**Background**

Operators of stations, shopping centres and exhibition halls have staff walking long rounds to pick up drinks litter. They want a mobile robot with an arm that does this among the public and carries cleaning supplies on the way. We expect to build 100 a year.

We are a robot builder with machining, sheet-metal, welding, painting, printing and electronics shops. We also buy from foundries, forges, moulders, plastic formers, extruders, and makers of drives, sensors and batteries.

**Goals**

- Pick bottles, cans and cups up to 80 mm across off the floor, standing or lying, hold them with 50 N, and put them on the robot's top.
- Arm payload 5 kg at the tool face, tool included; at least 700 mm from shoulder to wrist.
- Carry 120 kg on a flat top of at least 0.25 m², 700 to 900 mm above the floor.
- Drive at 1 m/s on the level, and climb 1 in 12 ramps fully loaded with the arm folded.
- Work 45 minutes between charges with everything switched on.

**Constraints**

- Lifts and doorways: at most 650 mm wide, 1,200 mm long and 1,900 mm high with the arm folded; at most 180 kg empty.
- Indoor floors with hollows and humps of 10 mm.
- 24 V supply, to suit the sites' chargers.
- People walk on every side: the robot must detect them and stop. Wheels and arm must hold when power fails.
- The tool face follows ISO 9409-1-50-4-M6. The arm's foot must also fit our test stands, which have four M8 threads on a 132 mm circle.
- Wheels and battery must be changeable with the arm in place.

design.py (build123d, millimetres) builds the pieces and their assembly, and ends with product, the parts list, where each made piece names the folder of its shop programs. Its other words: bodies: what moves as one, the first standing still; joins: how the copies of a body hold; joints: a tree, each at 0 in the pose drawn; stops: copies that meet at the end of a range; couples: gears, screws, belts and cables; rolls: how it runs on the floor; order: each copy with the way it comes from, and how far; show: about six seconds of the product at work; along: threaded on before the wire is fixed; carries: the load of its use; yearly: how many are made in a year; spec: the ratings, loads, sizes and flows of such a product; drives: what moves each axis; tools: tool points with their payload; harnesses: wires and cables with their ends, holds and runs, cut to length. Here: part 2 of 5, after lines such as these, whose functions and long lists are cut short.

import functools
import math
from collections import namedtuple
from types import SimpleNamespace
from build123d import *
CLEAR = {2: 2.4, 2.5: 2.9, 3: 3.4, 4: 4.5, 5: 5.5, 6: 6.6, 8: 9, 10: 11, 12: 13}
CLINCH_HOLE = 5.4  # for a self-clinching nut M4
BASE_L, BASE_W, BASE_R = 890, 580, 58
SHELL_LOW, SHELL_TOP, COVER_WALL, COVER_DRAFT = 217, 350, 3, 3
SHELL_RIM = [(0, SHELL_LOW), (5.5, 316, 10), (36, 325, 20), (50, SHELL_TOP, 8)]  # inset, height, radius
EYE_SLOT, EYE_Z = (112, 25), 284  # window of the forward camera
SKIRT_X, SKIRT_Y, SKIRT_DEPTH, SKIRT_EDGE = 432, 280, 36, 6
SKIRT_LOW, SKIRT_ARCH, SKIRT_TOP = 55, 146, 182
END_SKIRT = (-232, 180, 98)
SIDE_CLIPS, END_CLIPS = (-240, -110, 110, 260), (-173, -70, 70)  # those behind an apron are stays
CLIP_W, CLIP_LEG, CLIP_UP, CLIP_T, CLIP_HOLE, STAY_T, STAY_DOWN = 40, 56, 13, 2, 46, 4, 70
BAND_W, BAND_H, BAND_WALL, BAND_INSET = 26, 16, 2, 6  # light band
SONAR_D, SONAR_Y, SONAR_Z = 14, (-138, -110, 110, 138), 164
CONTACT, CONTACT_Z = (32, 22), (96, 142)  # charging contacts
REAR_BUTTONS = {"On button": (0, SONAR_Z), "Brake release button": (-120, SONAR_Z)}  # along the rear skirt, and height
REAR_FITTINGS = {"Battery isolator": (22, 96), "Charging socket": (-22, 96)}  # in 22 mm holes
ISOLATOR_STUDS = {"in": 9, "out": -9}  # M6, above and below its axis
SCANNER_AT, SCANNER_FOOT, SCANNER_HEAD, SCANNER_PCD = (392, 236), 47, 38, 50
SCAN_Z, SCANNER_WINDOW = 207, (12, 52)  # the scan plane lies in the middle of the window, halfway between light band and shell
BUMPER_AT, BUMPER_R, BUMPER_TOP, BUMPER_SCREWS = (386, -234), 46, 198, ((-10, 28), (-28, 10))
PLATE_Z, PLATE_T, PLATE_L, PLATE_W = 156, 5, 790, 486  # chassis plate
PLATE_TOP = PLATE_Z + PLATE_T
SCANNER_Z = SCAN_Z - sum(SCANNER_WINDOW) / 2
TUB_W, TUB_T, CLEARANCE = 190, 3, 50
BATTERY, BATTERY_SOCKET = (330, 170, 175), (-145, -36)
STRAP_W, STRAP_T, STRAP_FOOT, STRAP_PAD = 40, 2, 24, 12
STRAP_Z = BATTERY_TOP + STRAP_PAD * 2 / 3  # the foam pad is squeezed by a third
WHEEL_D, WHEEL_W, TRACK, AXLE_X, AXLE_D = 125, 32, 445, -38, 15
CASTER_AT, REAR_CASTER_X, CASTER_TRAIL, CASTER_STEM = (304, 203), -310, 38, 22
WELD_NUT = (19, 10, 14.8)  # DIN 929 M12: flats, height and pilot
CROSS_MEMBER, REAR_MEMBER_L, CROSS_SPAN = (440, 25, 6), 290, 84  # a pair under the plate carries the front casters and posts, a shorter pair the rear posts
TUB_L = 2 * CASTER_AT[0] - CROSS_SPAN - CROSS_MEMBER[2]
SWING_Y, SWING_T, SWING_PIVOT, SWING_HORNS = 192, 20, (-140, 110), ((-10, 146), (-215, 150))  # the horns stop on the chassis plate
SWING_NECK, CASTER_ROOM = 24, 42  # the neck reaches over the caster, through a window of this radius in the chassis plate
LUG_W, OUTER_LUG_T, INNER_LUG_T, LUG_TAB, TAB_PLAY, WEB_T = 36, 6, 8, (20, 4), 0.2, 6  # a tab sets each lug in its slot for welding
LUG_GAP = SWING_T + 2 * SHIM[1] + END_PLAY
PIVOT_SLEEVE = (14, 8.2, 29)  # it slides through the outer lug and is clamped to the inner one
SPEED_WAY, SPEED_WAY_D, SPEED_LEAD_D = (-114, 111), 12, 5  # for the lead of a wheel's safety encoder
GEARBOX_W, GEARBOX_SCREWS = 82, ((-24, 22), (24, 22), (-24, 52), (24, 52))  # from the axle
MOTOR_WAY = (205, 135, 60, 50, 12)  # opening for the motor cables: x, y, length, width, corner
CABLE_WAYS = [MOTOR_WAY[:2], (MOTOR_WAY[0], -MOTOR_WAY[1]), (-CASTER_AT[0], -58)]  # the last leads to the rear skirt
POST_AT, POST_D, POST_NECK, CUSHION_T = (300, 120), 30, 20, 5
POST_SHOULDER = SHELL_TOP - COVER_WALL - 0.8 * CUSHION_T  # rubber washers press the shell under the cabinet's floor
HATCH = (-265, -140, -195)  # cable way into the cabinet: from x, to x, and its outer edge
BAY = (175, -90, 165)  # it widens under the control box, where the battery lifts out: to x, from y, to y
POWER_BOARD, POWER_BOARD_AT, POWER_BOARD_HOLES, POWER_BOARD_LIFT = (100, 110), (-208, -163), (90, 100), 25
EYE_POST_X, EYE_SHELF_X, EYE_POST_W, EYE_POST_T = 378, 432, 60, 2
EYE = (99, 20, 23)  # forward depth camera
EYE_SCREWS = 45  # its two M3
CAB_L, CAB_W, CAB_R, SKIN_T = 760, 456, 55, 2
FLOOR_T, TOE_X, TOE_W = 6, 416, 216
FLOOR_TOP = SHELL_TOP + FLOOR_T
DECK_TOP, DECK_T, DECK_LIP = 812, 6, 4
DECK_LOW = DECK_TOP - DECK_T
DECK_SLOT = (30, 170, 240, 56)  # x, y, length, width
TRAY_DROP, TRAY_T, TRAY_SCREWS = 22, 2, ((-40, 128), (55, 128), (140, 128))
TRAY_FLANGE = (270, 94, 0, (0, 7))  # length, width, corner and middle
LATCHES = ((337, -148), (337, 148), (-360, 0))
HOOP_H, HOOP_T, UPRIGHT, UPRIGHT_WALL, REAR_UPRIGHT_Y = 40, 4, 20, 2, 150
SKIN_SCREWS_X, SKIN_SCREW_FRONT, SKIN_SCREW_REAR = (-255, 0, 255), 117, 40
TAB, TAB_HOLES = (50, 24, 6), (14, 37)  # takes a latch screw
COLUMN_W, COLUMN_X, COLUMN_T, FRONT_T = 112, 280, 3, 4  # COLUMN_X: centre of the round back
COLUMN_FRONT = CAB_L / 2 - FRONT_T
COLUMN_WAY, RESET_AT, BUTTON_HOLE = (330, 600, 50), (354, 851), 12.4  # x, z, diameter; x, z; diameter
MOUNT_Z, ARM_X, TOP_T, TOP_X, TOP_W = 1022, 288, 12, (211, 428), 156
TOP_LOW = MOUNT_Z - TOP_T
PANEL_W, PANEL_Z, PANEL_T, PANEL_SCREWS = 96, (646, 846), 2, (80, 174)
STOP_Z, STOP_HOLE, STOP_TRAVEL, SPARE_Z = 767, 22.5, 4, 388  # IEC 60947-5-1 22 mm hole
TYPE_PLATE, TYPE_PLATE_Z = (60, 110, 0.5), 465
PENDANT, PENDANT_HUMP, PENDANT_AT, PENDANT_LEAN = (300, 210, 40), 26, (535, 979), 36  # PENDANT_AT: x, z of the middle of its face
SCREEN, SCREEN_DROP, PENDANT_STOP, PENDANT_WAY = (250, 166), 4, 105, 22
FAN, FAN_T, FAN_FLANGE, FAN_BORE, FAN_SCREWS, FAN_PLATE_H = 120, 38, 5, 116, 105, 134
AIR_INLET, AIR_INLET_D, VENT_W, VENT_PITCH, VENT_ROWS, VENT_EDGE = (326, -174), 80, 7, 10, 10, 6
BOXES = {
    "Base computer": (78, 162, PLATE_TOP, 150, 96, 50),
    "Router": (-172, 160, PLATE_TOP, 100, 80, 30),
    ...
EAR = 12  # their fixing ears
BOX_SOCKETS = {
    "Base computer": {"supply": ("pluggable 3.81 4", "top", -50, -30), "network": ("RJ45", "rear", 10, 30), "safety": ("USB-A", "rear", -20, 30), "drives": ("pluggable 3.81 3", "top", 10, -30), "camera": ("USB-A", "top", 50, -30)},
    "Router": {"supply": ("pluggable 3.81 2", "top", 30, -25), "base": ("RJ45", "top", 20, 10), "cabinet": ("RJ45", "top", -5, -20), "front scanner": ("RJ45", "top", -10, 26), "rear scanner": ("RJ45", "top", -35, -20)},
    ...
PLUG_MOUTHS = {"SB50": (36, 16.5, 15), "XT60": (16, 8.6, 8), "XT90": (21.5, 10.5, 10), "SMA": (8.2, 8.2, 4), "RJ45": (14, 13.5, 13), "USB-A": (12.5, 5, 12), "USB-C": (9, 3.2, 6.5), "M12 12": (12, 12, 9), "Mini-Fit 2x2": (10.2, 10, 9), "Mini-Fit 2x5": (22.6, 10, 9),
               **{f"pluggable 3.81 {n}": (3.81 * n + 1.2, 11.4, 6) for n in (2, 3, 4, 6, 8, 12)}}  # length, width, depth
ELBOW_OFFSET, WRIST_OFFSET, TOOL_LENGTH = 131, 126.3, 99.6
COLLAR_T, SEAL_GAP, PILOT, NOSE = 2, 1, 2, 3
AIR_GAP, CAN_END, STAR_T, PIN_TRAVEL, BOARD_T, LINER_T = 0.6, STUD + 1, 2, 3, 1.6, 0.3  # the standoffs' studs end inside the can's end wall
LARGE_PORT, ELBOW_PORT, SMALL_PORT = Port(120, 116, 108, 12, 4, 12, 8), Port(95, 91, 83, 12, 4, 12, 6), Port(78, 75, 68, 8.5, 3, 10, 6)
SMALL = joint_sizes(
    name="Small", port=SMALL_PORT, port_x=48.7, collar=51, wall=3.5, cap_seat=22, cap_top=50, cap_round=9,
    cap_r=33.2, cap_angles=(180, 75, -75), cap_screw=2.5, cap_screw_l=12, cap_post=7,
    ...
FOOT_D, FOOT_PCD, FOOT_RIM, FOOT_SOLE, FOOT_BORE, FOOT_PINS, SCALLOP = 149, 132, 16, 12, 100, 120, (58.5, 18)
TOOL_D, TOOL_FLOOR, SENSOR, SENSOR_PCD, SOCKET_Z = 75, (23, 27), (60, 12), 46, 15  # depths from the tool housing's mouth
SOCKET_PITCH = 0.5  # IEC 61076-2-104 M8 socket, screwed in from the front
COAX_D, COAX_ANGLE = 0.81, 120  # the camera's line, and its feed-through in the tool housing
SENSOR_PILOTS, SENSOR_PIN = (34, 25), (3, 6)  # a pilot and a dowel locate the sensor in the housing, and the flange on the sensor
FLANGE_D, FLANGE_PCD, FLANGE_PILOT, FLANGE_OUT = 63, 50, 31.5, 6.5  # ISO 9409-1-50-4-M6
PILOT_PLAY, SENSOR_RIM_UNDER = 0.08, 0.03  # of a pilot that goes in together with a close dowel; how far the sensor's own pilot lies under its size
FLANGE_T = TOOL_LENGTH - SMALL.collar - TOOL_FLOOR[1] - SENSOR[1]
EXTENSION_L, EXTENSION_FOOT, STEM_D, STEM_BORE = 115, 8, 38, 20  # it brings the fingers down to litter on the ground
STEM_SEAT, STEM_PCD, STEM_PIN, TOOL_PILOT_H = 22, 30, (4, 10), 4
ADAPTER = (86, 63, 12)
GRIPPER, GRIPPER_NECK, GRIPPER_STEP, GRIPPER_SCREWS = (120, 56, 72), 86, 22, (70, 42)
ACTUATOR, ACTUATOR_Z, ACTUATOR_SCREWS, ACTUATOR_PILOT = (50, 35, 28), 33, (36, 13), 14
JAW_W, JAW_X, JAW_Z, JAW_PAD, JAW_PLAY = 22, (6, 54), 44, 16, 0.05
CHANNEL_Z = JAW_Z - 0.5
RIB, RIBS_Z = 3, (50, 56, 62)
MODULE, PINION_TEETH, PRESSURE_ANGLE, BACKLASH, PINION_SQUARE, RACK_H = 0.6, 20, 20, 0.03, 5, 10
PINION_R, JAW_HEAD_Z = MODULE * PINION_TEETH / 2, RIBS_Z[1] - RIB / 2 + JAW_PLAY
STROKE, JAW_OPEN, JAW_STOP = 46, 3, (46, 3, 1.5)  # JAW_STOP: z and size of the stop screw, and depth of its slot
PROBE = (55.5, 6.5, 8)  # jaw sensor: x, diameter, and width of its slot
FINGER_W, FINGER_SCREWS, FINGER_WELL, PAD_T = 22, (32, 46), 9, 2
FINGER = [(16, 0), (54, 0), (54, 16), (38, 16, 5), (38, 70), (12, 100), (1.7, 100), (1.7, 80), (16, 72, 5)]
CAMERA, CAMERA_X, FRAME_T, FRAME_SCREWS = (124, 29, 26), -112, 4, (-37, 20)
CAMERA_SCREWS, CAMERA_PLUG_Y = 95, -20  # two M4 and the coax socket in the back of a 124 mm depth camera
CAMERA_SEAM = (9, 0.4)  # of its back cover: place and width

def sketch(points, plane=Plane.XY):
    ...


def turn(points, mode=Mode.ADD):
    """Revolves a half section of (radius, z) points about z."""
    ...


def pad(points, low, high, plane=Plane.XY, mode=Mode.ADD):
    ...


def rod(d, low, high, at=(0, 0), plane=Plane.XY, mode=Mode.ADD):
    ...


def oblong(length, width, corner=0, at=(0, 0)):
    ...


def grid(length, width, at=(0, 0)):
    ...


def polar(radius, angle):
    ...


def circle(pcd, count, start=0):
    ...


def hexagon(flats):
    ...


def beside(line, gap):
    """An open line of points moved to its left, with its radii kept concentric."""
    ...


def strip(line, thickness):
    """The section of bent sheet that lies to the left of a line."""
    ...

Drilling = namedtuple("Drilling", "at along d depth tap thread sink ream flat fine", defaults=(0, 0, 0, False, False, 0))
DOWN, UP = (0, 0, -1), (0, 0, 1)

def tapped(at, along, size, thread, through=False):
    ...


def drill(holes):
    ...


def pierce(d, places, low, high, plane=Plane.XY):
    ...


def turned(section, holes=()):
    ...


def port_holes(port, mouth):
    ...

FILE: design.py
def tool_housing_section():
    end, (upper, lower) = -(TOOL_LENGTH - SMALL.collar - FLANGE_OUT), TOOL_FLOOR
    seat = (SENSOR_PILOTS[0] - SENSOR_RIM_UNDER + PILOT_PLAY) / 2
    return [(FLANGE_D / 2 + 0.5, end), (TOOL_D / 2, end, 3), (TOOL_D / 2, 0), (SMALL_PORT.spigot / 2, 0, -0.5), (SMALL_PORT.spigot / 2, -upper),
            (seat, -upper, -1), (seat, -lower, -0.3), (FLANGE_D / 2 + 0.5, -lower)]


def tool_housing_holes():
    return [*port_holes(SMALL_PORT, Location()), Drilling((SENSOR_PCD / 2, 0, -TOOL_FLOOR[1]), UP, SENSOR_PIN[0] - 0.02, TOOL_FLOOR[1] - TOOL_FLOOR[0], ream=True),
            *(Drilling((*polar(TOOL_D / 2, a), -SOCKET_Z), (*polar(-1, a), 0), 8 - SOCKET_PITCH, 4.5, 8, 4.5, fine=SOCKET_PITCH) for a in (180, COAX_ANGLE)),
            *(Drilling((x, y, -TOOL_FLOOR[1]), UP, CLEAR[4], TOOL_FLOOR[1] - TOOL_FLOOR[0]) for x, y in circle(SENSOR_PCD, 4, 45))]


def make_tool_housing():
    return turned(tool_housing_section(), tool_housing_holes())


def make_tool_socket():
    return turned([(0, -5), (4, -5), (4, 0), (5, 0), (5, 1.5), (4, 1.5), (4, 7), (3, 7), (3, 6), (0, 6)])


def sensor_holes():
    return [tapped((x, y, z), way, 4, 7, True) for z, way, start in ((0, UP, 45), (SENSOR[1], DOWN, 22.5)) for x, y in circle(SENSOR_PCD, 4, start)]


def make_force_sensor():
    r, h, rim, recess = SENSOR[0] / 2, SENSOR[1], (SENSOR_PILOTS[0] - SENSOR_RIM_UNDER) / 2, SENSOR_PILOTS[1] / 2
    pins = [Drilling((s * SENSOR_PCD / 2, 0, z), (0, 0, s), SENSOR_PIN[0] + 0.02, SENSOR_PIN[1] / 2 + 0.5) for s, z in ((1, 0), (-1, h))]
    return turned([(0, 0), (rim - 1.5, 0), (rim - 1.5, -PILOT), (rim, -PILOT, -0.3), (rim, 0), (r, 0, -0.5), (r, h, -0.5), (recess, h, -0.5), (recess, h - PILOT - 0.5), (0, h - PILOT - 0.5)], [*sensor_holes(), *pins])


def tool_flange_section():
    boss = (SENSOR_PILOTS[1] - PILOT_PLAY) / 2
    return [(0, -FLANGE_T - PILOT), (boss, -FLANGE_T - PILOT, -0.3), (boss, -FLANGE_T), (FLANGE_D / 2, -FLANGE_T, -0.5), (FLANGE_D / 2, 0, -0.5), (FLANGE_PILOT / 2, 0, -0.5), (FLANGE_PILOT / 2, -6), (0, -6)]


def tool_flange_holes():
    return [*(tapped((x, y, 0), DOWN, 6, FLANGE_T, True) for x, y in circle(FLANGE_PCD, 4, 45)), Drilling((FLANGE_PCD / 2, 0, 0), DOWN, 6, FLANGE_T, ream=True),
            Drilling((-SENSOR_PCD / 2, 0, -FLANGE_T), UP, SENSOR_PIN[0] - 0.02, 5, ream=True),
            *(h for x, y in circle(SENSOR_PCD, 4, 22.5) for h in (Drilling((x, y, 0), DOWN, 7.5, 5, flat=True), Drilling((x, y, 0), DOWN, CLEAR[4], FLANGE_T)))]


def make_tool_flange():
    return turned(tool_flange_section(), tool_flange_holes())


# ================================================================ gripper and camera
STEM_PIN_AT = polar(STEM_PCD / 2, 45)


def extension_section():
    pilot, bore, seat, floor = (FLANGE_PILOT - PILOT_PLAY) / 2, STEM_BORE / 2, STEM_SEAT / 2, EXTENSION_L - TOOL_PILOT_H - 1
    return [(bore, -TOOL_PILOT_H), (pilot, -TOOL_PILOT_H, -0.5), (pilot, 0), (FLANGE_D / 2, 0, -0.5), (FLANGE_D / 2, EXTENSION_FOOT, -0.5), (STEM_D / 2, EXTENSION_FOOT, 0.8),
            (STEM_D / 2, EXTENSION_L, -0.5), (seat, EXTENSION_L, -0.5), (seat, floor), (bore, floor)]


def extension_holes():
    return [*(Drilling((x, y, 0), UP, CLEAR[6], EXTENSION_FOOT) for x, y in circle(FLANGE_PCD, 4, 45)), Drilling((FLANGE_PCD / 2, 0, 0), UP, 5.97, EXTENSION_FOOT, ream=True),
            *(tapped((x, y, EXTENSION_L), DOWN, 4, 11) for x, y in circle(STEM_PCD, 4)), Drilling((*STEM_PIN_AT, EXTENSION_L), DOWN, STEM_PIN[0] - 0.02, 7, ream=True)]


def make_extension():
    return turned(extension_section(), extension_holes())


def adapter_holes():
    """The extension's four screws and their driver pass through the wide holes."""
    t = ADAPTER[2]
    return [*(Drilling((x, y, t), DOWN, 11, t) for x, y in circle(FLANGE_PCD, 4, 45)),
            *(h for x, y in circle(STEM_PCD, 4) for h in (Drilling((x, y, t), DOWN, 7.5, 5, flat=True), Drilling((x, y, t), DOWN, CLEAR[4], t))),
            Drilling((*STEM_PIN_AT, 0), UP, STEM_PIN[0] + 0.02, t, ream=True), *(tapped((x, y, t), DOWN, 5, t, True) for x, y in grid(*GRIPPER_SCREWS)),
            *(tapped((FRAME_SCREWS[0], s * FRAME_SCREWS[1] / 2, 0), UP, 4, t, True) for s in (-1, 1))]


def make_adapter():
    with BuildPart() as adapter:
        pad(oblong(*ADAPTER[:2], 4), 0, ADAPTER[2])
        turn([(0, -TOOL_PILOT_H), (STEM_SEAT / 2 - 0.02, -TOOL_PILOT_H, -0.5), (STEM_SEAT / 2 - 0.02, 0), (0, 0)])
        drill(adapter_holes())
    return adapter.part


def gripper_plan():
    x, y, neck = GRIPPER[0] / 2, GRIPPER[1] / 2, GRIPPER_NECK / 2
    return [(-neck, -y), (neck, -y), (x, 7 - y), (x, y - 7), (neck, y), (-neck, y), (-x, y - 7), (-x, 7 - y)]


PLUG_AT, BLOCK_SCREWS, SENSOR_GROOVE = (29, 9), ((-9, 8), (9, 8)), (4.5, 3, 36)  # x, z; y, z; x, width, length
ACTUATOR_POCKET, ACTUATOR_SEAT = oblong(ACTUATOR[0] + 10, ACTUATOR[1] + 5, 6), CHANNEL_Z - 3.5
TOP_NOTCH = (18, 8, 3, 5)  # in the edge at the adapter: x, width, height, depth


def gripper_holes():
    y, h = GRIPPER[1] / 2, GRIPPER[2]
    return [*(d for p in grid(*GRIPPER_SCREWS) for d in (Drilling((*p, h), DOWN, 9, h - 30, flat=True), Drilling((*p, 0), UP, CLEAR[5], 30))),
            *(d for p in grid(*ACTUATOR_SCREWS) for d in (Drilling((*p, CHANNEL_Z), DOWN, 6.5, CHANNEL_Z - ACTUATOR_SEAT, flat=True), Drilling((*p, CHANNEL_Z), DOWN, CLEAR[3], CHANNEL_Z - ACTUATOR_Z))),
            Drilling((0, 0, ACTUATOR_Z), UP, ACTUATOR_PILOT, CHANNEL_Z - ACTUATOR_Z, ream=True),
            *(tapped((0, s * 22, h), DOWN, 3, 6) for s in (-1, 1)),
            *(Drilling((s * x, y, z), (0, -1, 0), d, 1.5, flat=True) for s in (-1, 1) for x, z, d in ((*PLUG_AT, 11), (36, 22, 11), (34, 60, 8))),
            *(tapped((0, s * y, JAW_STOP[0]), (0, -s, 0), JAW_STOP[1], y - JAW_W / 2, True) for s in (-1, 1)),
            *(tapped((s * GRIPPER_NECK / 2, *p), (-s, 0, 0), 3, 7) for s in (-1, 1) for p in BLOCK_SCREWS),
            *(Drilling((s * GRIPPER_NECK / 2, 0, 14), (-s, 0, 0), 12, 22) for s in (-1, 1))]


def make_gripper_body():
    length, width, height = GRIPPER
    with BuildPart() as body:
        pad(gripper_plan(), GRIPPER_STEP, height)
        chamfer(body.faces().sort_by(Axis.Z)[-1].edges(), 2)
        pad(oblong(GRIPPER_NECK, width), 0, GRIPPER_STEP)
        pad(ACTUATOR_POCKET, 0, ACTUATOR_Z, mode=Mode.SUBTRACT)
        pad(oblong(length, JAW_W), CHANNEL_Z, height, mode=Mode.SUBTRACT)
        for z in RIBS_Z:
            pad(oblong(length, JAW_W + 2 * RIB), z - RIB / 2, z + RIB / 2, mode=Mode.SUBTRACT)
        x, wide, long = SENSOR_GROOVE
        for s in (-1, 1):
            pad(oblong(wide, 2 * long, wide / 2, (s * x, 0)), -width / 2, 3 - width / 2, Plane.XZ, Mode.SUBTRACT)
            pad(oblong(TOP_NOTCH[1], 2 * TOP_NOTCH[2], wide / 2, (s * TOP_NOTCH[0], 0)), -width / 2, TOP_NOTCH[3] - width / 2, Plane.XZ, Mode.SUBTRACT)
            pad(oblong(3 * PROBE[2], PROBE[2], PROBE[2] / 2, (s * (PROBE[0] + PROBE[2]), 0)), GRIPPER_STEP, CHANNEL_Z, mode=Mode.SUBTRACT)
        drill(gripper_holes())
    return body.part


JAW_SIDE = [(JAW_X[0], JAW_HEAD_Z), (JAW_X[1], JAW_HEAD_Z), (JAW_X[1], GRIPPER[2] + 2), (JAW_PAD, GRIPPER[2] + 2), (JAW_PAD, GRIPPER[2] - 0.5), (JAW_X[0], GRIPPER[2] - 0.5)]
RACK_SIDE = [(-JAW_X[1], JAW_Z), (JAW_X[1], JAW_Z), (JAW_X[1], JAW_HEAD_Z), (JAW_X[0], JAW_HEAD_Z), (JAW_X[0], JAW_Z + RACK_H), (-JAW_X[1], JAW_Z + RACK_H)]
RACK_GAPS = [k * math.pi * MODULE for k in range(-27, 3)]
STOP_SLOT = oblong(STROKE + JAW_STOP[1], 6, 2, (-STROKE / 2, JAW_STOP[0] - 1))


def jaw_holes():
    return [tapped((x, 0, GRIPPER[2] + 2), DOWN, 5, 10) for x in FINGER_SCREWS]


def make_jaw():
    half, slope = JAW_W / 2 - JAW_PLAY, math.tan(math.radians(PRESSURE_ANGLE))
    crest, flank = half + RIB - 0.25, [((math.pi * MODULE / 2 + BACKLASH) / 2 - depth * slope, PINION_R + depth) for depth in (-MODULE, 1.25 * MODULE)]
    with BuildPart() as gap:
        pad([*flank, *((-x, y) for x, y in flank[::-1])], JAW_Z, JAW_Z + RACK_H)
    with BuildPart() as jaw:
        pad(JAW_SIDE, -half, half, Plane.XZ)
        pad(RACK_SIDE, -half, MODULE - PINION_R, Plane.XZ)
        pad(oblong(2 * JAW_X[1], RIB - 2 * JAW_PLAY, 0, (0, RIBS_Z[0])), -crest, -half, Plane.XZ)
        for z in RIBS_Z[1:]:
            pad(oblong(JAW_X[1] - JAW_X[0], RIB - 2 * JAW_PLAY, 0, (sum(JAW_X) / 2, z)), -crest, crest, Plane.XZ)
        with Locations(*[(x, 0) for x in RACK_GAPS]):
            add(gap.part, mode=Mode.SUBTRACT)
        pad(STOP_SLOT, -half, JAW_STOP[2] - half, Plane.XZ, Mode.SUBTRACT)
        drill(jaw_holes())
    return jaw.part


def make_pinion():
    base, root, tip = PINION_R * math.cos(math.radians(PRESSURE_ANGLE)), PINION_R - 1.25 * MODULE, PINION_R + MODULE
    involute = lambda r: math.tan(math.acos(base / r)) - math.acos(base / r)
    half = lambda r: math.degrees((math.pi * MODULE / 2 - BACKLASH) / (2 * PINION_R) + involute(PINION_R) - involute(max(r, base)))
    right, left = ([polar(r, s * half(r)) for r in (root - 0.2, base, PINION_R, tip)] for s in (-1, 1))
    with BuildSketch() as tooth:
        with BuildLine():
            Polyline(right[1], right[0], left[0], left[1])
            ThreePointArc(*left[1:])
            Line(left[3], right[3])
            ThreePointArc(*right[1:])
        make_face()
    with BuildPart() as pinion:
        with BuildSketch():
            Circle(root)
            with PolarLocations(0, PINION_TEETH):
                add(tooth.sketch)
            Rectangle(PINION_SQUARE, PINION_SQUARE, mode=Mode.SUBTRACT)
        extrude(amount=RACK_H)
    return pinion.part


def make_finger():
    with BuildPart() as finger:
        pad(FINGER, -FINGER_W / 2, FINGER_W / 2, Plane.XZ)
        pierce(CLEAR[5], [(x, 0) for x in FINGER_SCREWS], 0, 8)
        pierce(FINGER_WELL, [(x, 0) for x in FINGER_SCREWS], 8, FINGER[5][1])
    return finger.part


def make_finger_pad():
    with BuildPart() as grip:
        pad(oblong(18, FINGER_W - 2, 2), 0, PAD_T)
    return grip.part


def make_gripper_cover():
    with BuildPart() as cover:
        pad(oblong(2 * JAW_PAD - 2, GRIPPER[1] - 4, 2), 0, 1.5)
        pierce(CLEAR[3], [(0, -22), (0, 22)], 0, 1.5)
    return cover.part


def actuator_holes():
    return [tapped((*p, 0), DOWN, 3, 7, True) for p in grid(*ACTUATOR_SCREWS)]


def make_actuator():
    with BuildPart() as motor:
        pad(oblong(*ACTUATOR[:2], -3), -ACTUATOR[2], 0)
        rod(ACTUATOR_PILOT - 0.03, 0, 8)
        rod(8.06, -16, 8, mode=Mode.SUBTRACT)
        rod(12.2, -10.1, -3.9, mode=Mode.SUBTRACT)
        drill(actuator_holes())
    return motor.part


SQUARE_Z = (JAW_Z - ACTUATOR_Z, JAW_Z - ACTUATOR_Z + RACK_H - 0.1)  # the square end of the gearmotor's shaft


def make_actuator_shaft():
    with BuildPart() as shaft:
        turn([(0, -15), (4, -15), (4, -10), (6, -10), (6, -4), (4, -4), (4, SQUARE_Z[0]), (0, SQUARE_Z[0])])
        pad(oblong(PINION_SQUARE - 0.03, PINION_SQUARE - 0.03, -0.4), *SQUARE_Z)
        rod(3, SQUARE_Z[1] - 9, SQUARE_Z[1], mode=Mode.SUBTRACT)
    return shaft.part


def make_end_block():
    """The black case at each end of the gripper, with a probe that looks at the jaw from below; z points away from the body."""
    with BuildPart() as block:
        pad(oblong(30, 19, 1.5, (0, 11.5)), 0, 17)
        pierce(CLEAR[3], BLOCK_SCREWS, 0, 17)
        pierce(6, BLOCK_SCREWS, 14.5, 17)
        rod(PROBE[1], 1 - JAW_HEAD_Z, -20, (0, PROBE[0] - GRIPPER_NECK / 2), Plane.XZ)
    return block.part


def make_port_plug():
    with BuildPart() as plug:
        turn([(0, -1.5), (5.45, -1.5), (5.45, 1, -0.5), (0, 1)])
        pad(hexagon(3), -1, 1, mode=Mode.SUBTRACT)
    return plug.part


def make_camera_frame():
    near, neck, bar = FRAME_SCREWS[0] + 5, ADAPTER[1] / 2, CAMERA_SCREWS / 2 + 7
    half = [(near, neck, 3), (CAMERA_X + 12, neck, 6), (CAMERA_X + 12, bar, 6), (CAMERA_X - 12, bar, 6)]
    with BuildPart() as frame:
        pad([*half, *((x, -y, r) for x, y, r in half[::-1])], 0, FRAME_T)
        pierce(CLEAR[4], [(x, s * span / 2) for x, span in (FRAME_SCREWS, (CAMERA_X, CAMERA_SCREWS)) for s in (-1, 1)], 0, FRAME_T)
        pierce(14, [(CAMERA_X, CAMERA_PLUG_Y)], 0, FRAME_T)
    return frame.part


def camera_holes():
    return [tapped((0, s * CAMERA_SCREWS / 2, 0), UP, 4, 6, True) for s in (-1, 1)]


def make_camera_case():
    (length, height, depth), (seam, gap) = CAMERA, CAMERA_SEAM
    with BuildPart() as case:
        pad(oblong(height, length, height / 2), 0, depth)
        fillet(case.edges().group_by(Axis.Z)[0] + case.edges().group_by(Axis.Z)[-1], 1.5)
        pad(oblong(height - 4, length - 4, height / 2 - 2), depth - 2, depth, mode=Mode.SUBTRACT)
        pad(oblong(height + 2, length + 2), seam, seam + gap, mode=Mode.SUBTRACT)
        pad(oblong(height - 2 * gap, length - 2 * gap, height / 2 - gap), seam, seam + gap)
        drill(camera_holes())
    return case.part


def make_camera_glass():
    length, height, depth = CAMERA
    with BuildPart() as glass:
        pad(oblong(height - 4, length - 4, height / 2 - 2), depth - 2, depth)
        pierce(11, [(0, y) for y in (-47.5, -12, 47.5)], depth - 1, depth)
        pad(oblong(14, 19, 7, (0, 10)), depth - 1, depth, mode=Mode.SUBTRACT)
    return glass.part


# ================================================================ base
Fold = namedtuple("Fold", "line thickness low high plane holes slots", defaults=((),))  # bent sheet: it lies to the left of the line
Slot = namedtuple("Slot", "at along d length")  # its length runs along that line


def folded(fold):
    with BuildPart() as piece:
        pad(strip(fold.line, fold.thickness), fold.low, fold.high, fold.plane)
        drill(fold.holes)
        for s in fold.slots:
            pad(oblong(s.length, s.d, s.d / 2), 0, fold.thickness, Plane(s.at, fold.plane.z_dir.cross(Vector(s.along)), s.along), Mode.SUBTRACT)
    return piece.part


def box_screws(name):
    x, y, _, length, width, _ = BOXES[name]
    return grid(length + EAR, width - EAR, (x, y))[::1 if length > 200 else 2]


def both_ways(places):
    """These places, and the same turned half round."""
    return [(s * x, s * y) for s in (1, -1) for x, y in places]


SIDE_FACE, END_FACE = Plane.XZ.offset(SKIRT_Y), Plane.YZ.offset(SKIRT_X)
CLIP_PLACES = [Rot(0, 0, turn_) * place for turn_ in (0, 180) for place in (*(Pos(x, COVER_WALL - SKIRT_Y, PLATE_TOP) * Rot(0, 0, 90) for x in SIDE_CLIPS),
                                                                              *(Pos(SKIRT_X - COVER_WALL, y, PLATE_TOP) * Rot(0, 0, 180) for y in END_CLIPS))]
SCANNER_SCREWS = both_ways([(SCANNER_AT[0] + x, SCANNER_AT[1] + y) for x, y in circle(SCANNER_PCD, 2, -45)])
BUMPER_PLACES = [(BUMPER_AT[0] + x, BUMPER_AT[1] + y) for x, y in BUMPER_SCREWS]
STRAP_SCREWS = both_ways([(0, BATTERY[1] / 2 + 2 + STRAP_FOOT - 7)])
EYE_POST_SCREWS = [(EYE_POST_X - 18, y) for y in (-18, 18)]
POSTS = grid(2 * POST_AT[0], 2 * POST_AT[1])
FRONT_CASTERS, REAR_CASTERS, SPEED_WAYS = ([(x, s * y) for s in (1, -1)] for x, y in (CASTER_AT, (REAR_CASTER_X, SWING_Y), SPEED_WAY))
LUGS = [(name, side * (SWING_Y + s * (LUG_GAP + t) / 2), t) for side in (1, -1) for name, s, t in (("Outer lug", 1, OUTER_LUG_T), ("Inner lug", -1, INNER_LUG_T))]


def chassis_holes():
    threads = {3: grid(*POWER_BOARD_HOLES, POWER_BOARD_AT), 5: STRAP_SCREWS,
               4: [*(p for name in BOXES if BOXES[name][2] == PLATE_TOP for p in box_screws(name)), *both_ways(BUMPER_PLACES), *EYE_POST_SCREWS]}
    return [tapped((x, y, PLATE_T), DOWN, size, PLATE_T, True) for size, places in threads.items() for x, y in places]

def make_chassis_plate():
    with BuildPart() as plate:
        with BuildSketch():
            RectangleRounded(PLATE_L, PLATE_W, 20)
            with Locations(*both_ways([SCANNER_AT])):
                Circle(SCANNER_FOOT)
            RectangleRounded(BATTERY[0] + 3, BATTERY[1] + 2, 3, mode=Mode.SUBTRACT)
            with Locations(*CABLE_WAYS):
                RectangleRounded(*MOTOR_WAY[2:], mode=Mode.SUBTRACT)
            with Locations(*REAR_CASTERS):
                Circle(CASTER_ROOM, mode=Mode.SUBTRACT)
                RectangleRounded(CASTER_ROOM + SWING_NECK + 4, SWING_T + 6, 3, align=(Align.MIN, Align.CENTER), mode=Mode.SUBTRACT)
            for _, y, t in LUGS:
                with Locations((SWING_PIVOT[0], y)):
                    Rectangle(LUG_TAB[0] + TAB_PLAY, t + TAB_PLAY, mode=Mode.SUBTRACT)
        extrude(amount=PLATE_T)
        for d, places in ((WELD_NUT[2] + TAB_PLAY, FRONT_CASTERS), (CLEAR[10], POSTS), (CLEAR[5], SCANNER_SCREWS), (SPEED_WAY_D, SPEED_WAYS),
                          (CLEAR[4], [tuple((place * Pos(CLIP_HOLE, 0)).position)[:2] for place in CLIP_PLACES])):
            pierce(d, places, 0, PLATE_T)
        drill(chassis_holes())
    return plate.part


TUB = Fold([(-TUB_W / 2, PLATE_Z), (-TUB_W / 2, CLEARANCE, 2 * TUB_T), (TUB_W / 2, CLEARANCE, 2 * TUB_T), (TUB_W / 2, PLATE_Z)], TUB_T, -TUB_L / 2, TUB_L / 2, Plane.YZ, [])
STRAP_Y = BATTERY[1] / 2 + 2
STRAP = Fold([(-STRAP_Y - STRAP_FOOT, PLATE_TOP), (-STRAP_Y, PLATE_TOP, 2 * STRAP_T), (-STRAP_Y, STRAP_Z, STRAP_T), (STRAP_Y, STRAP_Z, STRAP_T), (STRAP_Y, PLATE_TOP, 2 * STRAP_T),
              (STRAP_Y + STRAP_FOOT, PLATE_TOP)], STRAP_T, -STRAP_W / 2, STRAP_W / 2, Plane.YZ, [Drilling((*p, PLATE_TOP), UP, CLEAR[5], STRAP_T) for p in STRAP_SCREWS])
CLIP = Fold([(0, CLIP_UP), (0, 0, 2 * CLIP_T), (CLIP_LEG, 0)], CLIP_T, -CLIP_W / 2, CLIP_W / 2, Plane.XZ, [Drilling((CLIP_HOLE, 0, 0), UP, CLINCH_HOLE, CLIP_T)])
STAY = Fold([(CLIP_LEG, STAY_T), (0, STAY_T, 2 * STAY_T), (0, -STAY_DOWN)], STAY_T, -CLIP_W / 2, CLIP_W / 2, Plane.XZ, [tapped((CLIP_HOLE, 0, STAY_T), DOWN, 4, STAY_T, True)])
EYE_LOW = EYE_Z - EYE[2] / 2
EYE_X = EYE_SHELF_X - EYE[1] / 2
EYE_POST = Fold([(EYE_POST_X - 28, PLATE_TOP), (EYE_POST_X, PLATE_TOP, 2 * EYE_POST_T), (EYE_POST_X, EYE_LOW - EYE_POST_T, EYE_POST_T), (EYE_SHELF_X, EYE_LOW - EYE_POST_T)],
                EYE_POST_T, -EYE_POST_W / 2, EYE_POST_W / 2, Plane.XZ,
                [*(Drilling((*p, PLATE_TOP), UP, CLEAR[4], EYE_POST_T) for p in EYE_POST_SCREWS), *(Drilling((EYE_X, s * EYE_SCREWS / 2, EYE_LOW), DOWN, CLEAR[3], EYE_POST_T) for s in (-1, 1))])


def make_tub():
    return folded(TUB)


def make_cross_member(length=CROSS_MEMBER[0]):
    """Drawn with the height along y."""
    _, height, t = CROSS_MEMBER
    half = [(length / 2, 0), (length / 2, -10), (length / 2 - 40, -height, 20)]
    with BuildPart() as bar:
        pad([*half, *((-x, *rest) for x, *rest in half[::-1])], -t / 2, t / 2)
    return bar.part


def make_battery_strap():
    return folded(STRAP)


def make_battery_pad():
    with BuildPart() as foam:
        pad(oblong(STRAP_W - 2, BATTERY[1] - 20, 3), 0, STRAP_PAD)
    return foam.part


def make_skirt_clip():
    return folded(CLIP)


def make_apron_stay():
    return folded(STAY)


def make_camera_post():
    return folded(EYE_POST)


LUG_THREAD = [tapped((0, 0, INNER_LUG_T), DOWN, 8, INNER_LUG_T, True)]
LUG_BORE = [Drilling((0, 0, OUTER_LUG_T), DOWN, PIVOT_SLEEVE[0] + 0.02, OUTER_LUG_T, ream=True)]
SLEEVE_SECTION = [(PIVOT_SLEEVE[1] / 2, 0), (PIVOT_SLEEVE[0] / 2, 0, -0.5), (PIVOT_SLEEVE[0] / 2, PIVOT_SLEEVE[2], -0.5), (PIVOT_SLEEVE[1] / 2, PIVOT_SLEEVE[2])]


def make_pivot_lug(inner=False):
    high, t = PLATE_Z - SWING_PIVOT[1], INNER_LUG_T if inner else OUTER_LUG_T
    with BuildPart() as lug:
        pad([(-LUG_W / 2, -LUG_W / 2, 16), (LUG_W / 2, -LUG_W / 2, 16), (LUG_W / 2, high), (-LUG_W / 2, high)], 0, t)
        pad(oblong(LUG_TAB[0], 2 * LUG_TAB[1], -1, (0, high)), 0, t)
        drill(LUG_THREAD if inner else LUG_BORE)
    return lug.part


def make_pivot_web():
    """It carries the inner lug's load to the battery tub. Drawn with the height along y."""
    lug = SWING_Y - LUG_GAP / 2 - INNER_LUG_T
    with BuildPart() as web:
        pad([(TUB_W / 2, PLATE_Z, -6), (TUB_W / 2, CLEARANCE + 8), (TUB_W / 2 + 10, CLEARANCE + 8), (lug, PLATE_Z - 28), (lug, PLATE_Z, -6)], -WEB_T / 2, WEB_T / 2)
    return web.part


def make_pivot_sleeve():
    return turned(SLEEVE_SECTION)


def make_power_board():
    with BuildPart() as board:
        pad(oblong(*POWER_BOARD, 3), 0, BOARD_T)
        pierce(3.2, grid(*POWER_BOARD_HOLES), 0, BOARD_T)
    return board.part


AXLE = (AXLE_X, WHEEL_D / 2)
GEARBOX_PLACES = [(AXLE[0] + x, AXLE[1] + z) for x, z in GEARBOX_SCREWS]


def swing_arm_holes():
    return [Drilling((*SWING_PIVOT, SWING_T / 2), DOWN, 16, SWING_T, ream=True), tapped((REAR_CASTER_X, PLATE_Z + SWING_NECK, 0), (0, -1, 0), 12, SWING_NECK, True),
            *(Drilling((*p, SWING_T / 2), DOWN, CLEAR[6], SWING_T) for p in GEARBOX_PLACES)]


def make_swing_arm():
    """Drawn as it lies in the robot, with the height along y."""
    (px, pz), ((fx, fz), (rx, rz)), (ax, az) = SWING_PIVOT, SWING_HORNS, AXLE
    tail, neck, top = REAR_CASTER_X - 20, REAR_CASTER_X + CASTER_ROOM - 3, PLATE_Z + SWING_NECK
    with BuildPart() as arm:
        pad([(tail, top, 6), (tail, PLATE_Z, 2), (neck, PLATE_Z, 5), (neck, pz + 22, 4), (neck + 36, pz + 11, 40), (px - 52, pz - 22, 30), (ax - 48, pz - 22, 20), (ax - 22, az - 23, 15), (ax + 22, az - 23, 15),
             (ax + 38, az + 14, 15), (ax + 38, fz - 3, 3), (fx, fz), (fx - 20, pz + 20, 15), (rx + 26, pz + 20, 15), (rx, rz), (neck + SWING_NECK, rz - 5, 5), (neck + SWING_NECK, top - 14, 6), (neck - 4, top, 15)],
            -SWING_T / 2, SWING_T / 2)
        pierce(20, [AXLE], -SWING_T / 2, SWING_T / 2)
        drill(swing_arm_holes())
    return arm.part


def gearbox_holes():
    return [tapped((*p, s * GEARBOX_W / 2), (0, 0, -s), 6, 14, True) for s in (-1, 1) for p in GEARBOX_SCREWS]


GEARBOX_HALF, MOTOR_END = 36, (172, 36)  # the gearbox's ends, and the end of the motor's brake cover, from the axle


def make_gearmotor():
    with BuildPart() as case:
        pad([(-17, -15, 12), (17, -15, 12), (GEARBOX_HALF, 12, 8), (GEARBOX_HALF, 72, 8), (-GEARBOX_HALF, 72, 8), (-GEARBOX_HALF, 12, 8)], -GEARBOX_W / 2, GEARBOX_W / 2)
        rod(63, GEARBOX_HALF, 138, (MOTOR_END[1], 0), Plane.YZ)
        rod(54, 138, MOTOR_END[0], (MOTOR_END[1], 0), Plane.YZ)
        rod(AXLE_D + 0.06, -GEARBOX_W / 2, GEARBOX_W / 2, mode=Mode.SUBTRACT)
        rod(24.2, -10.1, 10.1, mode=Mode.SUBTRACT)
        drill(gearbox_holes())
    return case.part


GEARBOX_Y = SWING_Y - (SWING_T + GEARBOX_W) / 2
HUB_IN, HUB_OUT = TRACK / 2 - WHEEL_W / 2 - GEARBOX_Y, TRACK / 2 + 8 - GEARBOX_Y
KEY = oblong(5, 5, 0, (0, 7))  # DIN 6885, 5 x 5


def make_gearmotor_shaft():
    r = AXLE_D / 2
    with BuildPart() as shaft:
        turn([(0, -30), (r, -30), (r, -10), (12, -10), (12, 10), (r, 10), (r, GEARBOX_W / 2 + 0.5), (9, GEARBOX_W / 2 + 0.5), (9, HUB_IN), (r - 0.01, HUB_IN), (r - 0.01, HUB_OUT - 0.2, -0.5),
              (3, HUB_OUT - 0.2), (3, HUB_OUT - 16), (0, HUB_OUT - 16)])
        pad(KEY, HUB_IN + 2, HUB_IN + 20, mode=Mode.SUBTRACT)
    return shaft.part


def make_key():
    with BuildPart() as key:
        pad(KEY, HUB_IN + 2, HUB_IN + 20)
    return key.part


def make_wheel_hub():
    out = HUB_IN + WHEEL_W
    with BuildPart() as hub:
        turn([(AXLE_D / 2, HUB_IN, -0.5), (50, HUB_IN), (50, out), (43, out), (40, HUB_OUT), (AXLE_D / 2, HUB_OUT)])
        pad(oblong(5.03, 5.6, 0, (0, 7)), HUB_IN, out, mode=Mode.SUBTRACT)
    return hub.part


def make_tread(bore):
    return turned([(bore / 2, -WHEEL_W / 2), (WHEEL_D / 2, -WHEEL_W / 2, 6), (WHEEL_D / 2, WHEEL_W / 2, 6), (bore / 2, WHEEL_W / 2)])


def make_caster_head():
    """Two flats take the spanner that screws it in from below."""
    with BuildPart() as head:
        turn([(0, PLATE_Z - 12), (12, PLATE_Z - 12), (12, PLATE_Z - 9), (8, PLATE_Z - 9), (8, PLATE_Z - 5), (28, PLATE_Z - 5), (28, PLATE_Z, 3), (6, PLATE_Z), (6, PLATE_Z + CASTER_STEM, -1), (0, PLATE_Z + CASTER_STEM)])
        pad(oblong(46, 60), 0, PLATE_Z + CASTER_STEM, mode=Mode.INTERSECT)
    return head.part


def make_caster_fork():
    top, half, axle = PLATE_Z - 5.1, WHEEL_W / 2 + 4, (-CASTER_TRAIL, WHEEL_D / 2)
    with BuildPart() as fork:
        pad([(axle[0] - 20, axle[1] + 2, 3), (axle[0] + 4, axle[1] - 20, 3), (30, 118, 10), (30, top), (-22, top), (-16, 120, 10)], -half, half, Plane.XZ)
        rod(60, top - 12, top)
        pad(oblong(200, WHEEL_W + 2), 0, WHEEL_D + 8, mode=Mode.SUBTRACT)
        rod(16.1, PLATE_Z - 9, top, mode=Mode.SUBTRACT)
        rod(24.2, WHEEL_D, PLATE_Z - 8.9, mode=Mode.SUBTRACT)
        rod(8, -half, half, axle, Plane.XZ, Mode.SUBTRACT)
    return fork.part


def make_caster_axle():
    half = WHEEL_W / 2 + 4
    return turned([(0, -half - 4), (9, -half - 4, 2), (9, -half), (4, -half), (4, half), (9, half), (9, half + 4, 2), (0, half + 4)])


def make_caster_hub():
    half = WHEEL_W / 2
    return turned([(4.04, -half - 0.9), (10, -half - 0.9), (12, -half), (44, -half + 1), (44, half - 1), (12, half), (10, half + 0.9), (4.04, half + 0.9)])


def post_section():
    top, shoulder = SHELL_TOP - PLATE_TOP, POST_SHOULDER - PLATE_TOP
    return [(0, 0), (POST_D / 2, 0, -0.5), (POST_D / 2, shoulder, -0.5), (POST_NECK / 2, shoulder), (POST_NECK / 2, top, -0.5), (0, top)]


def post_holes():
    return [tapped((0, 0, 0), UP, 10, 22), tapped((0, 0, SHELL_TOP - PLATE_TOP), DOWN, 10, 22)]


def make_post():
    return turned(post_section(), post_holes())


def shell_body(wall=0, below=0):
    """The upper shell as a solid: its rim is swept round the plan. With a wall, the room inside."""
    lean = below * (SHELL_RIM[1][0] - SHELL_RIM[0][0]) / (SHELL_RIM[1][1] - SHELL_RIM[0][1])
    rim = beside([(-lean, SHELL_LOW - below), *SHELL_RIM[1:], (BASE_R - 1, SHELL_TOP)], -wall)
    rim[0] = (rim[0][0], SHELL_LOW - below)
    with BuildPart() as shell:
        plan = sketch(oblong(BASE_L, BASE_W, BASE_R)).face().outer_wire()
        start = plan.position_at(0)
        inward = Vector(0, 0, 1).cross(plan.tangent_at(0))
        inward *= -math.copysign(1, inward.dot(start))
        sweep(sketch([*rim, (BASE_R - 1, SHELL_LOW - below)], Plane(start, inward, inward.cross(Vector(0, 0, 1)))), plan)
        pad(oblong(BASE_L - 2 * BASE_R + 4, BASE_W - 2 * BASE_R + 4, 2), SHELL_LOW - below, SHELL_TOP - wall)
    return shell.part


def between(x0, x1, y0, y1, corner, grow=0):
    return oblong(x1 - x0 + 2 * grow, y1 - y0 + 2 * grow, corner + grow, ((x0 + x1) / 2, (y0 + y1) / 2))


HATCH_PLAN = [(HATCH[0], HATCH[2], 15), (HATCH[1], HATCH[2], 15), (HATCH[1], BAY[1], 10), (BAY[0], BAY[1], 15), (BAY[0], BAY[2], 15), (HATCH[0], BAY[2], 15)]
SHELL_WINDOWS = {"battery opening": between(HATCH[0], *BAY, 15, 8), "cable hatch": between(*HATCH, BAY[1] + 40, 15, 8)}
EYE_PLAN = oblong(*EYE_SLOT, EYE_SLOT[1] / 2, (0, EYE_Z))


def make_shell():
    with BuildPart() as shell:
        add(shell_body())
        add(shell_body(COVER_WALL), mode=Mode.SUBTRACT)
        pierce(POST_NECK + 2, POSTS, SHELL_TOP - 5, SHELL_TOP)
        pierce(AIR_INLET_D, [AIR_INLET], SHELL_TOP - 5, SHELL_TOP)
        for plan in SHELL_WINDOWS.values():
            pad(plan, SHELL_TOP - 5, SHELL_TOP, mode=Mode.SUBTRACT)
        pad(EYE_PLAN, BASE_L / 2 - 12, BASE_L / 2, Plane.YZ, Mode.SUBTRACT)
    return shell.part


def skirt_body(span, wall=0, below=0):
    """A shallow tray whose face lies at z = 0, with the height along y: an apron between two wheel arches."""
    start, end, apron = span
    outline = [(start, SKIRT_TOP, 12), (start, SKIRT_ARCH, 12), (-apron - 14, SKIRT_ARCH, 65), (-apron, SKIRT_LOW, 12), (apron, SKIRT_LOW, 12), (apron + 14, SKIRT_ARCH, 65), (end, SKIRT_ARCH, 12), (end, SKIRT_TOP, 12)]
    outline = beside([outline[-1], *outline, outline[0]], wall - below * math.tan(math.radians(COVER_DRAFT)))[1:-1]
    with BuildPart() as tray:
        extrude(sketch(outline, Plane.XY.offset(-SKIRT_DEPTH - below)), amount=SKIRT_DEPTH + below - wall, taper=COVER_DRAFT)
        fillet(tray.faces().sort_by(Axis.Z)[-1].edges(), SKIRT_EDGE - wall)
    return tray.part


CONTACT_PLANS = [oblong(*CONTACT, 4, (0, z)) for z in CONTACT_Z]


def make_skirt(span, front=False):
    with BuildPart() as skirt:
        add(skirt_body(span))
        add(skirt_body(span, COVER_WALL), mode=Mode.SUBTRACT)
        if front:
            pierce(SONAR_D, [(y, SONAR_Z) for y in SONAR_Y], -COVER_WALL, 0)
            for plan in CONTACT_PLANS:
                pad(plan, -COVER_WALL, 0, mode=Mode.SUBTRACT)
        elif span == END_SKIRT:
            pierce(BUTTON_HOLE, REAR_BUTTONS.values(), -COVER_WALL, 0)
            pierce(STOP_HOLE, REAR_FITTINGS.values(), -COVER_WALL, 0)
    return skirt.part


DIFFUSER = strip([(BAND_W, 0), (BAND_W, BAND_H, 3), (8, BAND_H, 6), (0, 4, 4), (0, 0)], BAND_WALL)


def diffuser_length(span):
    return span[1] - span[0] - 26


def make_diffuser(span):
    with BuildPart() as profile:
        pad(DIFFUSER, 0, diffuser_length(span))
    return profile.part


def make_light_strip(span):
    with BuildPart() as tape:
        pad(oblong(10, 2, 0, (BAND_W / 2, 1)), 4, diffuser_length(span) - 4)
    return tape.part


def make_bumper():
    r, (tx, ty) = BUMPER_R, BUMPER_SCREWS[0]
    with BuildPart() as bumper:
        revolve(sketch([(r - 5, SKIRT_ARCH), (r, SKIRT_ARCH, 4), (r, SKIRT_ARCH + 26, 3), (r - 4, SKIRT_ARCH + 29), (r - 5, BUMPER_TOP, 3), (0, BUMPER_TOP), (0, BUMPER_TOP - 3), (r - 9, BUMPER_TOP - 3), (r - 8, SKIRT_ARCH + 26)],
                       Plane.XZ.rotated((0, 0, -90))), Axis.Z, 90)
        rib = Plane(Rot(0, 0, -45))
        pad(oblong(r + 18, 4, 0, (r / 2 - 13, 0)), PLATE_TOP, PLATE_TOP + 15, rib)
        pad([(-3, 3), (tx + 8, 8), (tx + 8, ty + 8, 3), (-ty - 8, ty + 8, 20), (-ty - 8, -tx - 8, 3), (-8, -tx - 8)], PLATE_TOP, PLATE_TOP + 4)
        pierce(CLEAR[4], BUMPER_SCREWS, PLATE_TOP, PLATE_TOP + 4)
    return bumper.part


def scanner_holes():
    return [tapped((x, y, 0), UP, 5, 9, True) for x, y in circle(SCANNER_PCD, 2, -90)]


SEAT_H = SCANNER_Z - PLATE_TOP
SEAT_SECTION = [(16, 0), (SCANNER_FOOT, 0, -0.5), (SCANNER_FOOT, 9, 3), (SCANNER_HEAD, 12), (SCANNER_HEAD, SEAT_H), (16, SEAT_H)]
SEAT_HOLES = [Drilling(h.at, UP, CLEAR[5], SEAT_H) for h in scanner_holes()]


def make_scanner_seat():
    return turned(SEAT_SECTION, SEAT_HOLES)


def make_scanner():
    """It stands head down, with its window in the gap under the shell, and looks along x."""
    with BuildPart() as scanner:
        turn([(0, 0), (SCANNER_HEAD, 0), (SCANNER_HEAD, SCANNER_WINDOW[0]), (42, SCANNER_WINDOW[1]), (42, 134, 4), (0, 134)])
        pad(oblong(56, 82, 4, (-28, 0)), 56, 134)
        drill(scanner_holes())
    return scanner.part


def make_sonar():
    r = SONAR_D / 2 - 0.05
    return turned([(0, -14), (r + 2, -14), (r + 2, -COVER_WALL), (r, -COVER_WALL), (r, 0.5, -0.5), (0, 0.5)])


def make_contact():
    with BuildPart() as contact:
        pad(oblong(CONTACT[0] + 10, CONTACT[1] + 8, 4), -12, -COVER_WALL)
        pad(oblong(CONTACT[0] - 0.3, CONTACT[1] - 0.3, 4), -COVER_WALL, -2)
    return contact.part


FITTING_DEPTH = 34


def make_rear_fitting(handle):
    """The isolator with its handle and two studs with nuts, or the charging socket with its mouth; the skirt's face is z = 0."""
    with BuildPart() as fitting:
        turn([(0, -FITTING_DEPTH), (18, -FITTING_DEPTH, 2), (18, -COVER_WALL), (11, -COVER_WALL), (11, 6, -0.5), (0, 6)])
        pad(oblong(6, 20, 2), 6, 13) if handle else rod(16, -12, 6, mode=Mode.SUBTRACT)
        for y in ISOLATOR_STUDS.values() if handle else ():
            rod(6, -FITTING_DEPTH - 10, -FITTING_DEPTH, (0, y))
            pad(hexagon(10), -FITTING_DEPTH - 7, -FITTING_DEPTH - 2, Plane((0, y, 0)))
    return fitting.part


def eye_holes():
    return [tapped((0, s * EYE_SCREWS / 2, 0), UP, 3, 6, True) for s in (-1, 1)]


def make_forward_camera():
    with BuildPart() as camera:
        pad(oblong(EYE[0], EYE[2], EYE[2] / 2, (0, EYE[2] / 2)), -EYE[1] / 2, EYE[1] / 2, Plane.YZ)
        pierce(10, [(y, EYE[2] / 2) for y in (-30, 0, 25)], EYE[1] / 2 - 1, EYE[1] / 2, Plane.YZ)
        drill(eye_holes())
    return camera.part


def make_battery():
    with BuildPart() as battery:
        pad(oblong(*BATTERY[:2], 6), 0, BATTERY[2])
        long, wide, deep = PLUG_MOUTHS["SB50"]
        pad(oblong(wide, long, 0, BATTERY_SOCKET), BATTERY[2] - deep, BATTERY[2], mode=Mode.SUBTRACT)
        pad(oblong(1, long - 4, 0, BATTERY_SOCKET), BATTERY[2] - deep, BATTERY[2] - 0.5)  # its contacts
    return battery.part


def box_socket(name, key):
    """The mouth of a socket, with z pointing out of it."""
    (length, width, height), (_, face, u, v) = BOXES[name][3:], BOX_SOCKETS[name][key]
    return {"top": Plane((u, v, height), (1, 0, 0), UP), "side": Plane((u, -width / 2, v), (1, 0, 0), (0, -1, 0)), "rear": Plane((-length / 2, u, v), (0, 1, 0), (-1, 0, 0))}[face]


def make_box(name):
    x, y, _, length, width, height = BOXES[name]
    with BuildPart() as box:
        pad(oblong(length, width, 3), 0, height)
        pad(oblong(length + 2 * EAR, width, 3), 0, 2)
        pierce(CLEAR[4], [(u - x, v - y) for u, v in box_screws(name)], 0, 2)
        for key, (plug, *_) in BOX_SOCKETS[name].items():
            long, wide, deep = PLUG_MOUTHS[plug]
            pad(oblong(long, wide, wide / 2 if long == wide else 0), -deep, 0, box_socket(name, key), Mode.SUBTRACT)
            pad(oblong(long - 4, 1), -deep, -0.5, box_socket(name, key))  # its contacts
    return box.part


# ================================================================ cabinet
HOOP_X, HOOP_Y, HOOP_R = CAB_L / 2 - SKIN_T, CAB_W / 2 - SKIN_T, CAB_R - SKIN_T
SKIN_H = DECK_LOW - FLOOR_TOP
UPRIGHTS = [*grid(256, 2 * (HOOP_Y - HOOP_T) - UPRIGHT), *((HOOP_T - HOOP_X + UPRIGHT / 2, y) for y in (-REAR_UPRIGHT_Y, REAR_UPRIGHT_Y))]


def floor_holes():
    places = [p for name in BOXES if BOXES[name][2] == FLOOR_TOP for p in box_screws(name)]
    return [tapped((x, y, FLOOR_T), DOWN, 4, FLOOR_T, True) for x, y in places]


def make_floor_plate():
    with BuildPart() as floor:
        pad(oblong(CAB_L, CAB_W, CAB_R), 0, FLOOR_T)
        pad(oblong(100, TOE_W, 12, (TOE_X - 50, 0)), 0, FLOOR_T)
        pad(HATCH_PLAN, 0, FLOOR_T, mode=Mode.SUBTRACT)
        pierce(CLEAR[10], POSTS, 0, FLOOR_T)
        pierce(AIR_INLET_D, [AIR_INLET], 0, FLOOR_T)
        pierce(8, [(TOE_X - 17, s * (TOE_W / 2 - 20)) for s in (-1, 1)], 0, FLOOR_T)
        drill(floor_holes())
    return floor.part


def skin_screws(side):
    """Where the screws of one skin stand on the outside, and the way that they go in."""
    return [((CAB_L / 2, side * SKIN_SCREW_FRONT), (-1, 0, 0)), *(((x, side * CAB_W / 2), (0, -side, 0)) for x in SKIN_SCREWS_X), ((-CAB_L / 2, side * SKIN_SCREW_REAR), (1, 0, 0))]


def vents():
    """Each skin has half of the round grille behind the fan."""
    rows = [VENT_PITCH * (k - (VENT_ROWS - 1) / 2) for k in range(VENT_ROWS)]
    ends = [round(math.sqrt((FAN_BORE / 2) ** 2 - z ** 2)) for z in rows]
    return [Slot((-CAB_L / 2, (y + VENT_EDGE) / 2, z), (1, 0, 0), VENT_W, y - VENT_EDGE) for y, z in zip(ends, rows)]


HOOP = Fold([(HOOP_X, COLUMN_W / 2), (HOOP_X, HOOP_Y, HOOP_R), (-HOOP_X, HOOP_Y, HOOP_R), (-HOOP_X, -HOOP_Y, HOOP_R), (HOOP_X, -HOOP_Y, HOOP_R), (HOOP_X, -COLUMN_W / 2)],
            HOOP_T, -HOOP_H / 2, HOOP_H / 2, Plane.XY, [tapped(Vector(at) + Vector(way) * SKIN_T, way, 4, HOOP_T, True) for side in (1, -1) for at, way in skin_screws(side)])
SKIN = Fold([(CAB_L / 2, COLUMN_W / 2 + 2), (CAB_L / 2, CAB_W / 2, CAB_R), (-CAB_L / 2, CAB_W / 2, CAB_R), (-CAB_L / 2, 0.5)], SKIN_T, 0.5 - SKIN_H / 2, SKIN_H / 2 - 0.5, Plane.XY,
            [Drilling((*at, s * (SKIN_H - HOOP_H) / 2), way, 5, SKIN_T) for s in (-1, 1) for at, way in skin_screws(1)], vents())
COLUMN = Fold([(COLUMN_FRONT, COLUMN_W / 2), (COLUMN_X - COLUMN_W / 2, COLUMN_W / 2, COLUMN_W / 2), (COLUMN_X - COLUMN_W / 2, -COLUMN_W / 2, COLUMN_W / 2), (COLUMN_FRONT, -COLUMN_W / 2)],
              COLUMN_T, FLOOR_TOP, TOP_LOW, Plane.XY, [Drilling((x, -COLUMN_W / 2, z), (0, 1, 0), d, COLUMN_T) for x, z, d in (COLUMN_WAY, (*RESET_AT, BUTTON_HOLE))])


def make_hoop():
    return folded(HOOP)


def make_skin():
    return folded(SKIN)


def make_column():
    return folded(COLUMN)


def tray_body(wall=0, below=0):
    """The pocket under the deck's slot, with z pointing down; with a wall, its outside."""
    grow = 2 * (wall + below * math.tan(math.radians(COVER_DRAFT)))
    with BuildPart() as pocket:
        with BuildSketch(Plane.XY.offset(-below)):
            SlotOverall(DECK_SLOT[2] + grow, DECK_SLOT[3] + grow)
        extrude(amount=below + TRAY_DROP + wall, taper=COVER_DRAFT)
        fillet(pocket.faces().sort_by(Axis.Z)[-1].edges(), 4 + wall)
    return pocket.part


def tray_holes():
    return [Drilling((x - DECK_SLOT[0], DECK_SLOT[1] - y, 0), UP, CLEAR[4], TRAY_T) for x, y in TRAY_SCREWS]


def make_deck_tray():
    with BuildPart() as tray:
        pad(oblong(*TRAY_FLANGE), 0, TRAY_T)
        add(tray_body(TRAY_T))
        add(tray_body(), mode=Mode.SUBTRACT)
        drill(tray_holes())
    return tray.part


def make_upright():
    with BuildPart() as tube:
        pad(oblong(UPRIGHT, UPRIGHT, 3), 0, SKIN_H - 10)
        pad(oblong(UPRIGHT - 2 * UPRIGHT_WALL, UPRIGHT - 2 * UPRIGHT_WALL, 1), 0, SKIN_H, mode=Mode.SUBTRACT)
    return tube.part


def latch_tab_holes():
    return [tapped((x, 0, TAB[2]), DOWN, 6, TAB[2], True) for x in TAB_HOLES]


def make_latch_tab():
    with BuildPart() as tab:
        pad([(0, -TAB[1] / 2), (TAB[0], -TAB[1] / 2, 6), (TAB[0], TAB[1] / 2, 6), (0, TAB[1] / 2)], 0, TAB[2])
        drill(latch_tab_holes())
    return tab.part


def make_wing_screw():
    with BuildPart() as screw:
        turn([(0, -12), (3, -12, -0.5), (3, 0), (7, 0), (5, 12), (0, 12)])
        pad([(-4, 8), (4, 8), (12, 14, 2), (12, 22, 3), (0, 19), (-12, 22, 3), (-12, 14, 2)], -2.5, 2.5, Plane.XZ)
    return screw.part


def make_deck():
    notch = COLUMN_W + 2
    with BuildPart() as deck:
        pad(oblong(CAB_L + 2 * DECK_LIP, CAB_W + 2 * DECK_LIP, CAB_R + DECK_LIP), 0, DECK_T)
        pad(oblong(4 * notch, notch, notch / 2, (COLUMN_X + 1.5 * notch, 0)), 0, DECK_T, mode=Mode.SUBTRACT)
        pad(oblong(*DECK_SLOT[2:], DECK_SLOT[3] / 2, DECK_SLOT[:2]), 0, DECK_T, mode=Mode.SUBTRACT)
        pierce(CLEAR[6], LATCHES, 0, DECK_T)
        pierce(5, TRAY_SCREWS, 0, DECK_T)
    return deck.part


PANEL_PLACES = grid(*PANEL_SCREWS, (0, sum(PANEL_Z) / 2))
SPARE_PLACES = [(s * PANEL_SCREWS[0] / 2, SPARE_Z) for s in (-1, 1)]  # spare fixing points, closed by screws
PENDANT_LEAD_Z, PENDANT_LEAD_D = 945, 6.5


def column_front_holes():
    return [tapped((*p, FRONT_T), DOWN, 4, FRONT_T, True) for p in (*PANEL_PLACES, *SPARE_PLACES)]


def make_column_front():
    """Drawn with the height along y."""
    with BuildPart() as front:
        pad(oblong(COLUMN_W, TOP_LOW - FLOOR_TOP, 0, (0, (TOP_LOW + FLOOR_TOP) / 2)), 0, FRONT_T)
        pad(oblong(62, 160, 8, (0, sum(PANEL_Z) / 2)), 0, FRONT_T, mode=Mode.SUBTRACT)
        pierce(PENDANT_WAY, [(0, PENDANT_LEAD_Z)], 0, FRONT_T)
        drill(column_front_holes())
    return front.part


def make_type_plate():
    with BuildPart() as plate:
        pad(oblong(*TYPE_PLATE[:2], 2), 0, TYPE_PLATE[2])
    return plate.part


def make_service_panel():
    with BuildPart() as panel:
        pad(oblong(PANEL_W, PANEL_Z[1] - PANEL_Z[0], 3, (0, sum(PANEL_Z) / 2)), 0, PANEL_T)
        pierce(CLEAR[4], PANEL_PLACES, 0, PANEL_T)
        pierce(STOP_HOLE, [(0, STOP_Z)], 0, PANEL_T)
    return panel.part


TOP_SCREW = (392, 0)


def top_plate_holes():
    return [*(tapped((ARM_X + x, y, TOP_T), DOWN, 8, TOP_T, True) for x, y in circle(FOOT_PCD, 4, 45)), tapped((*TOP_SCREW, TOP_T), DOWN, 5, TOP_T, True),
            *(Drilling((ARM_X + x, y, TOP_T), DOWN, 7.97, TOP_T, ream=True) for x, y in circle(FOOT_PINS, 2))]


def make_top_plate():
    with BuildPart() as top:
        pad(oblong(TOP_X[1] - TOP_X[0], TOP_W, 18, (sum(TOP_X) / 2, 0)), 0, TOP_T)
        pierce(24, [(ARM_X, 0)], 0, TOP_T)
        drill(top_plate_holes())
    return top.part


PENDANT_FACE = Plane((PENDANT_AT[0], 0, PENDANT_AT[1]), (0, 1, 0), (math.cos(math.radians(PENDANT_LEAN)), 0, math.sin(math.radians(PENDANT_LEAN))))
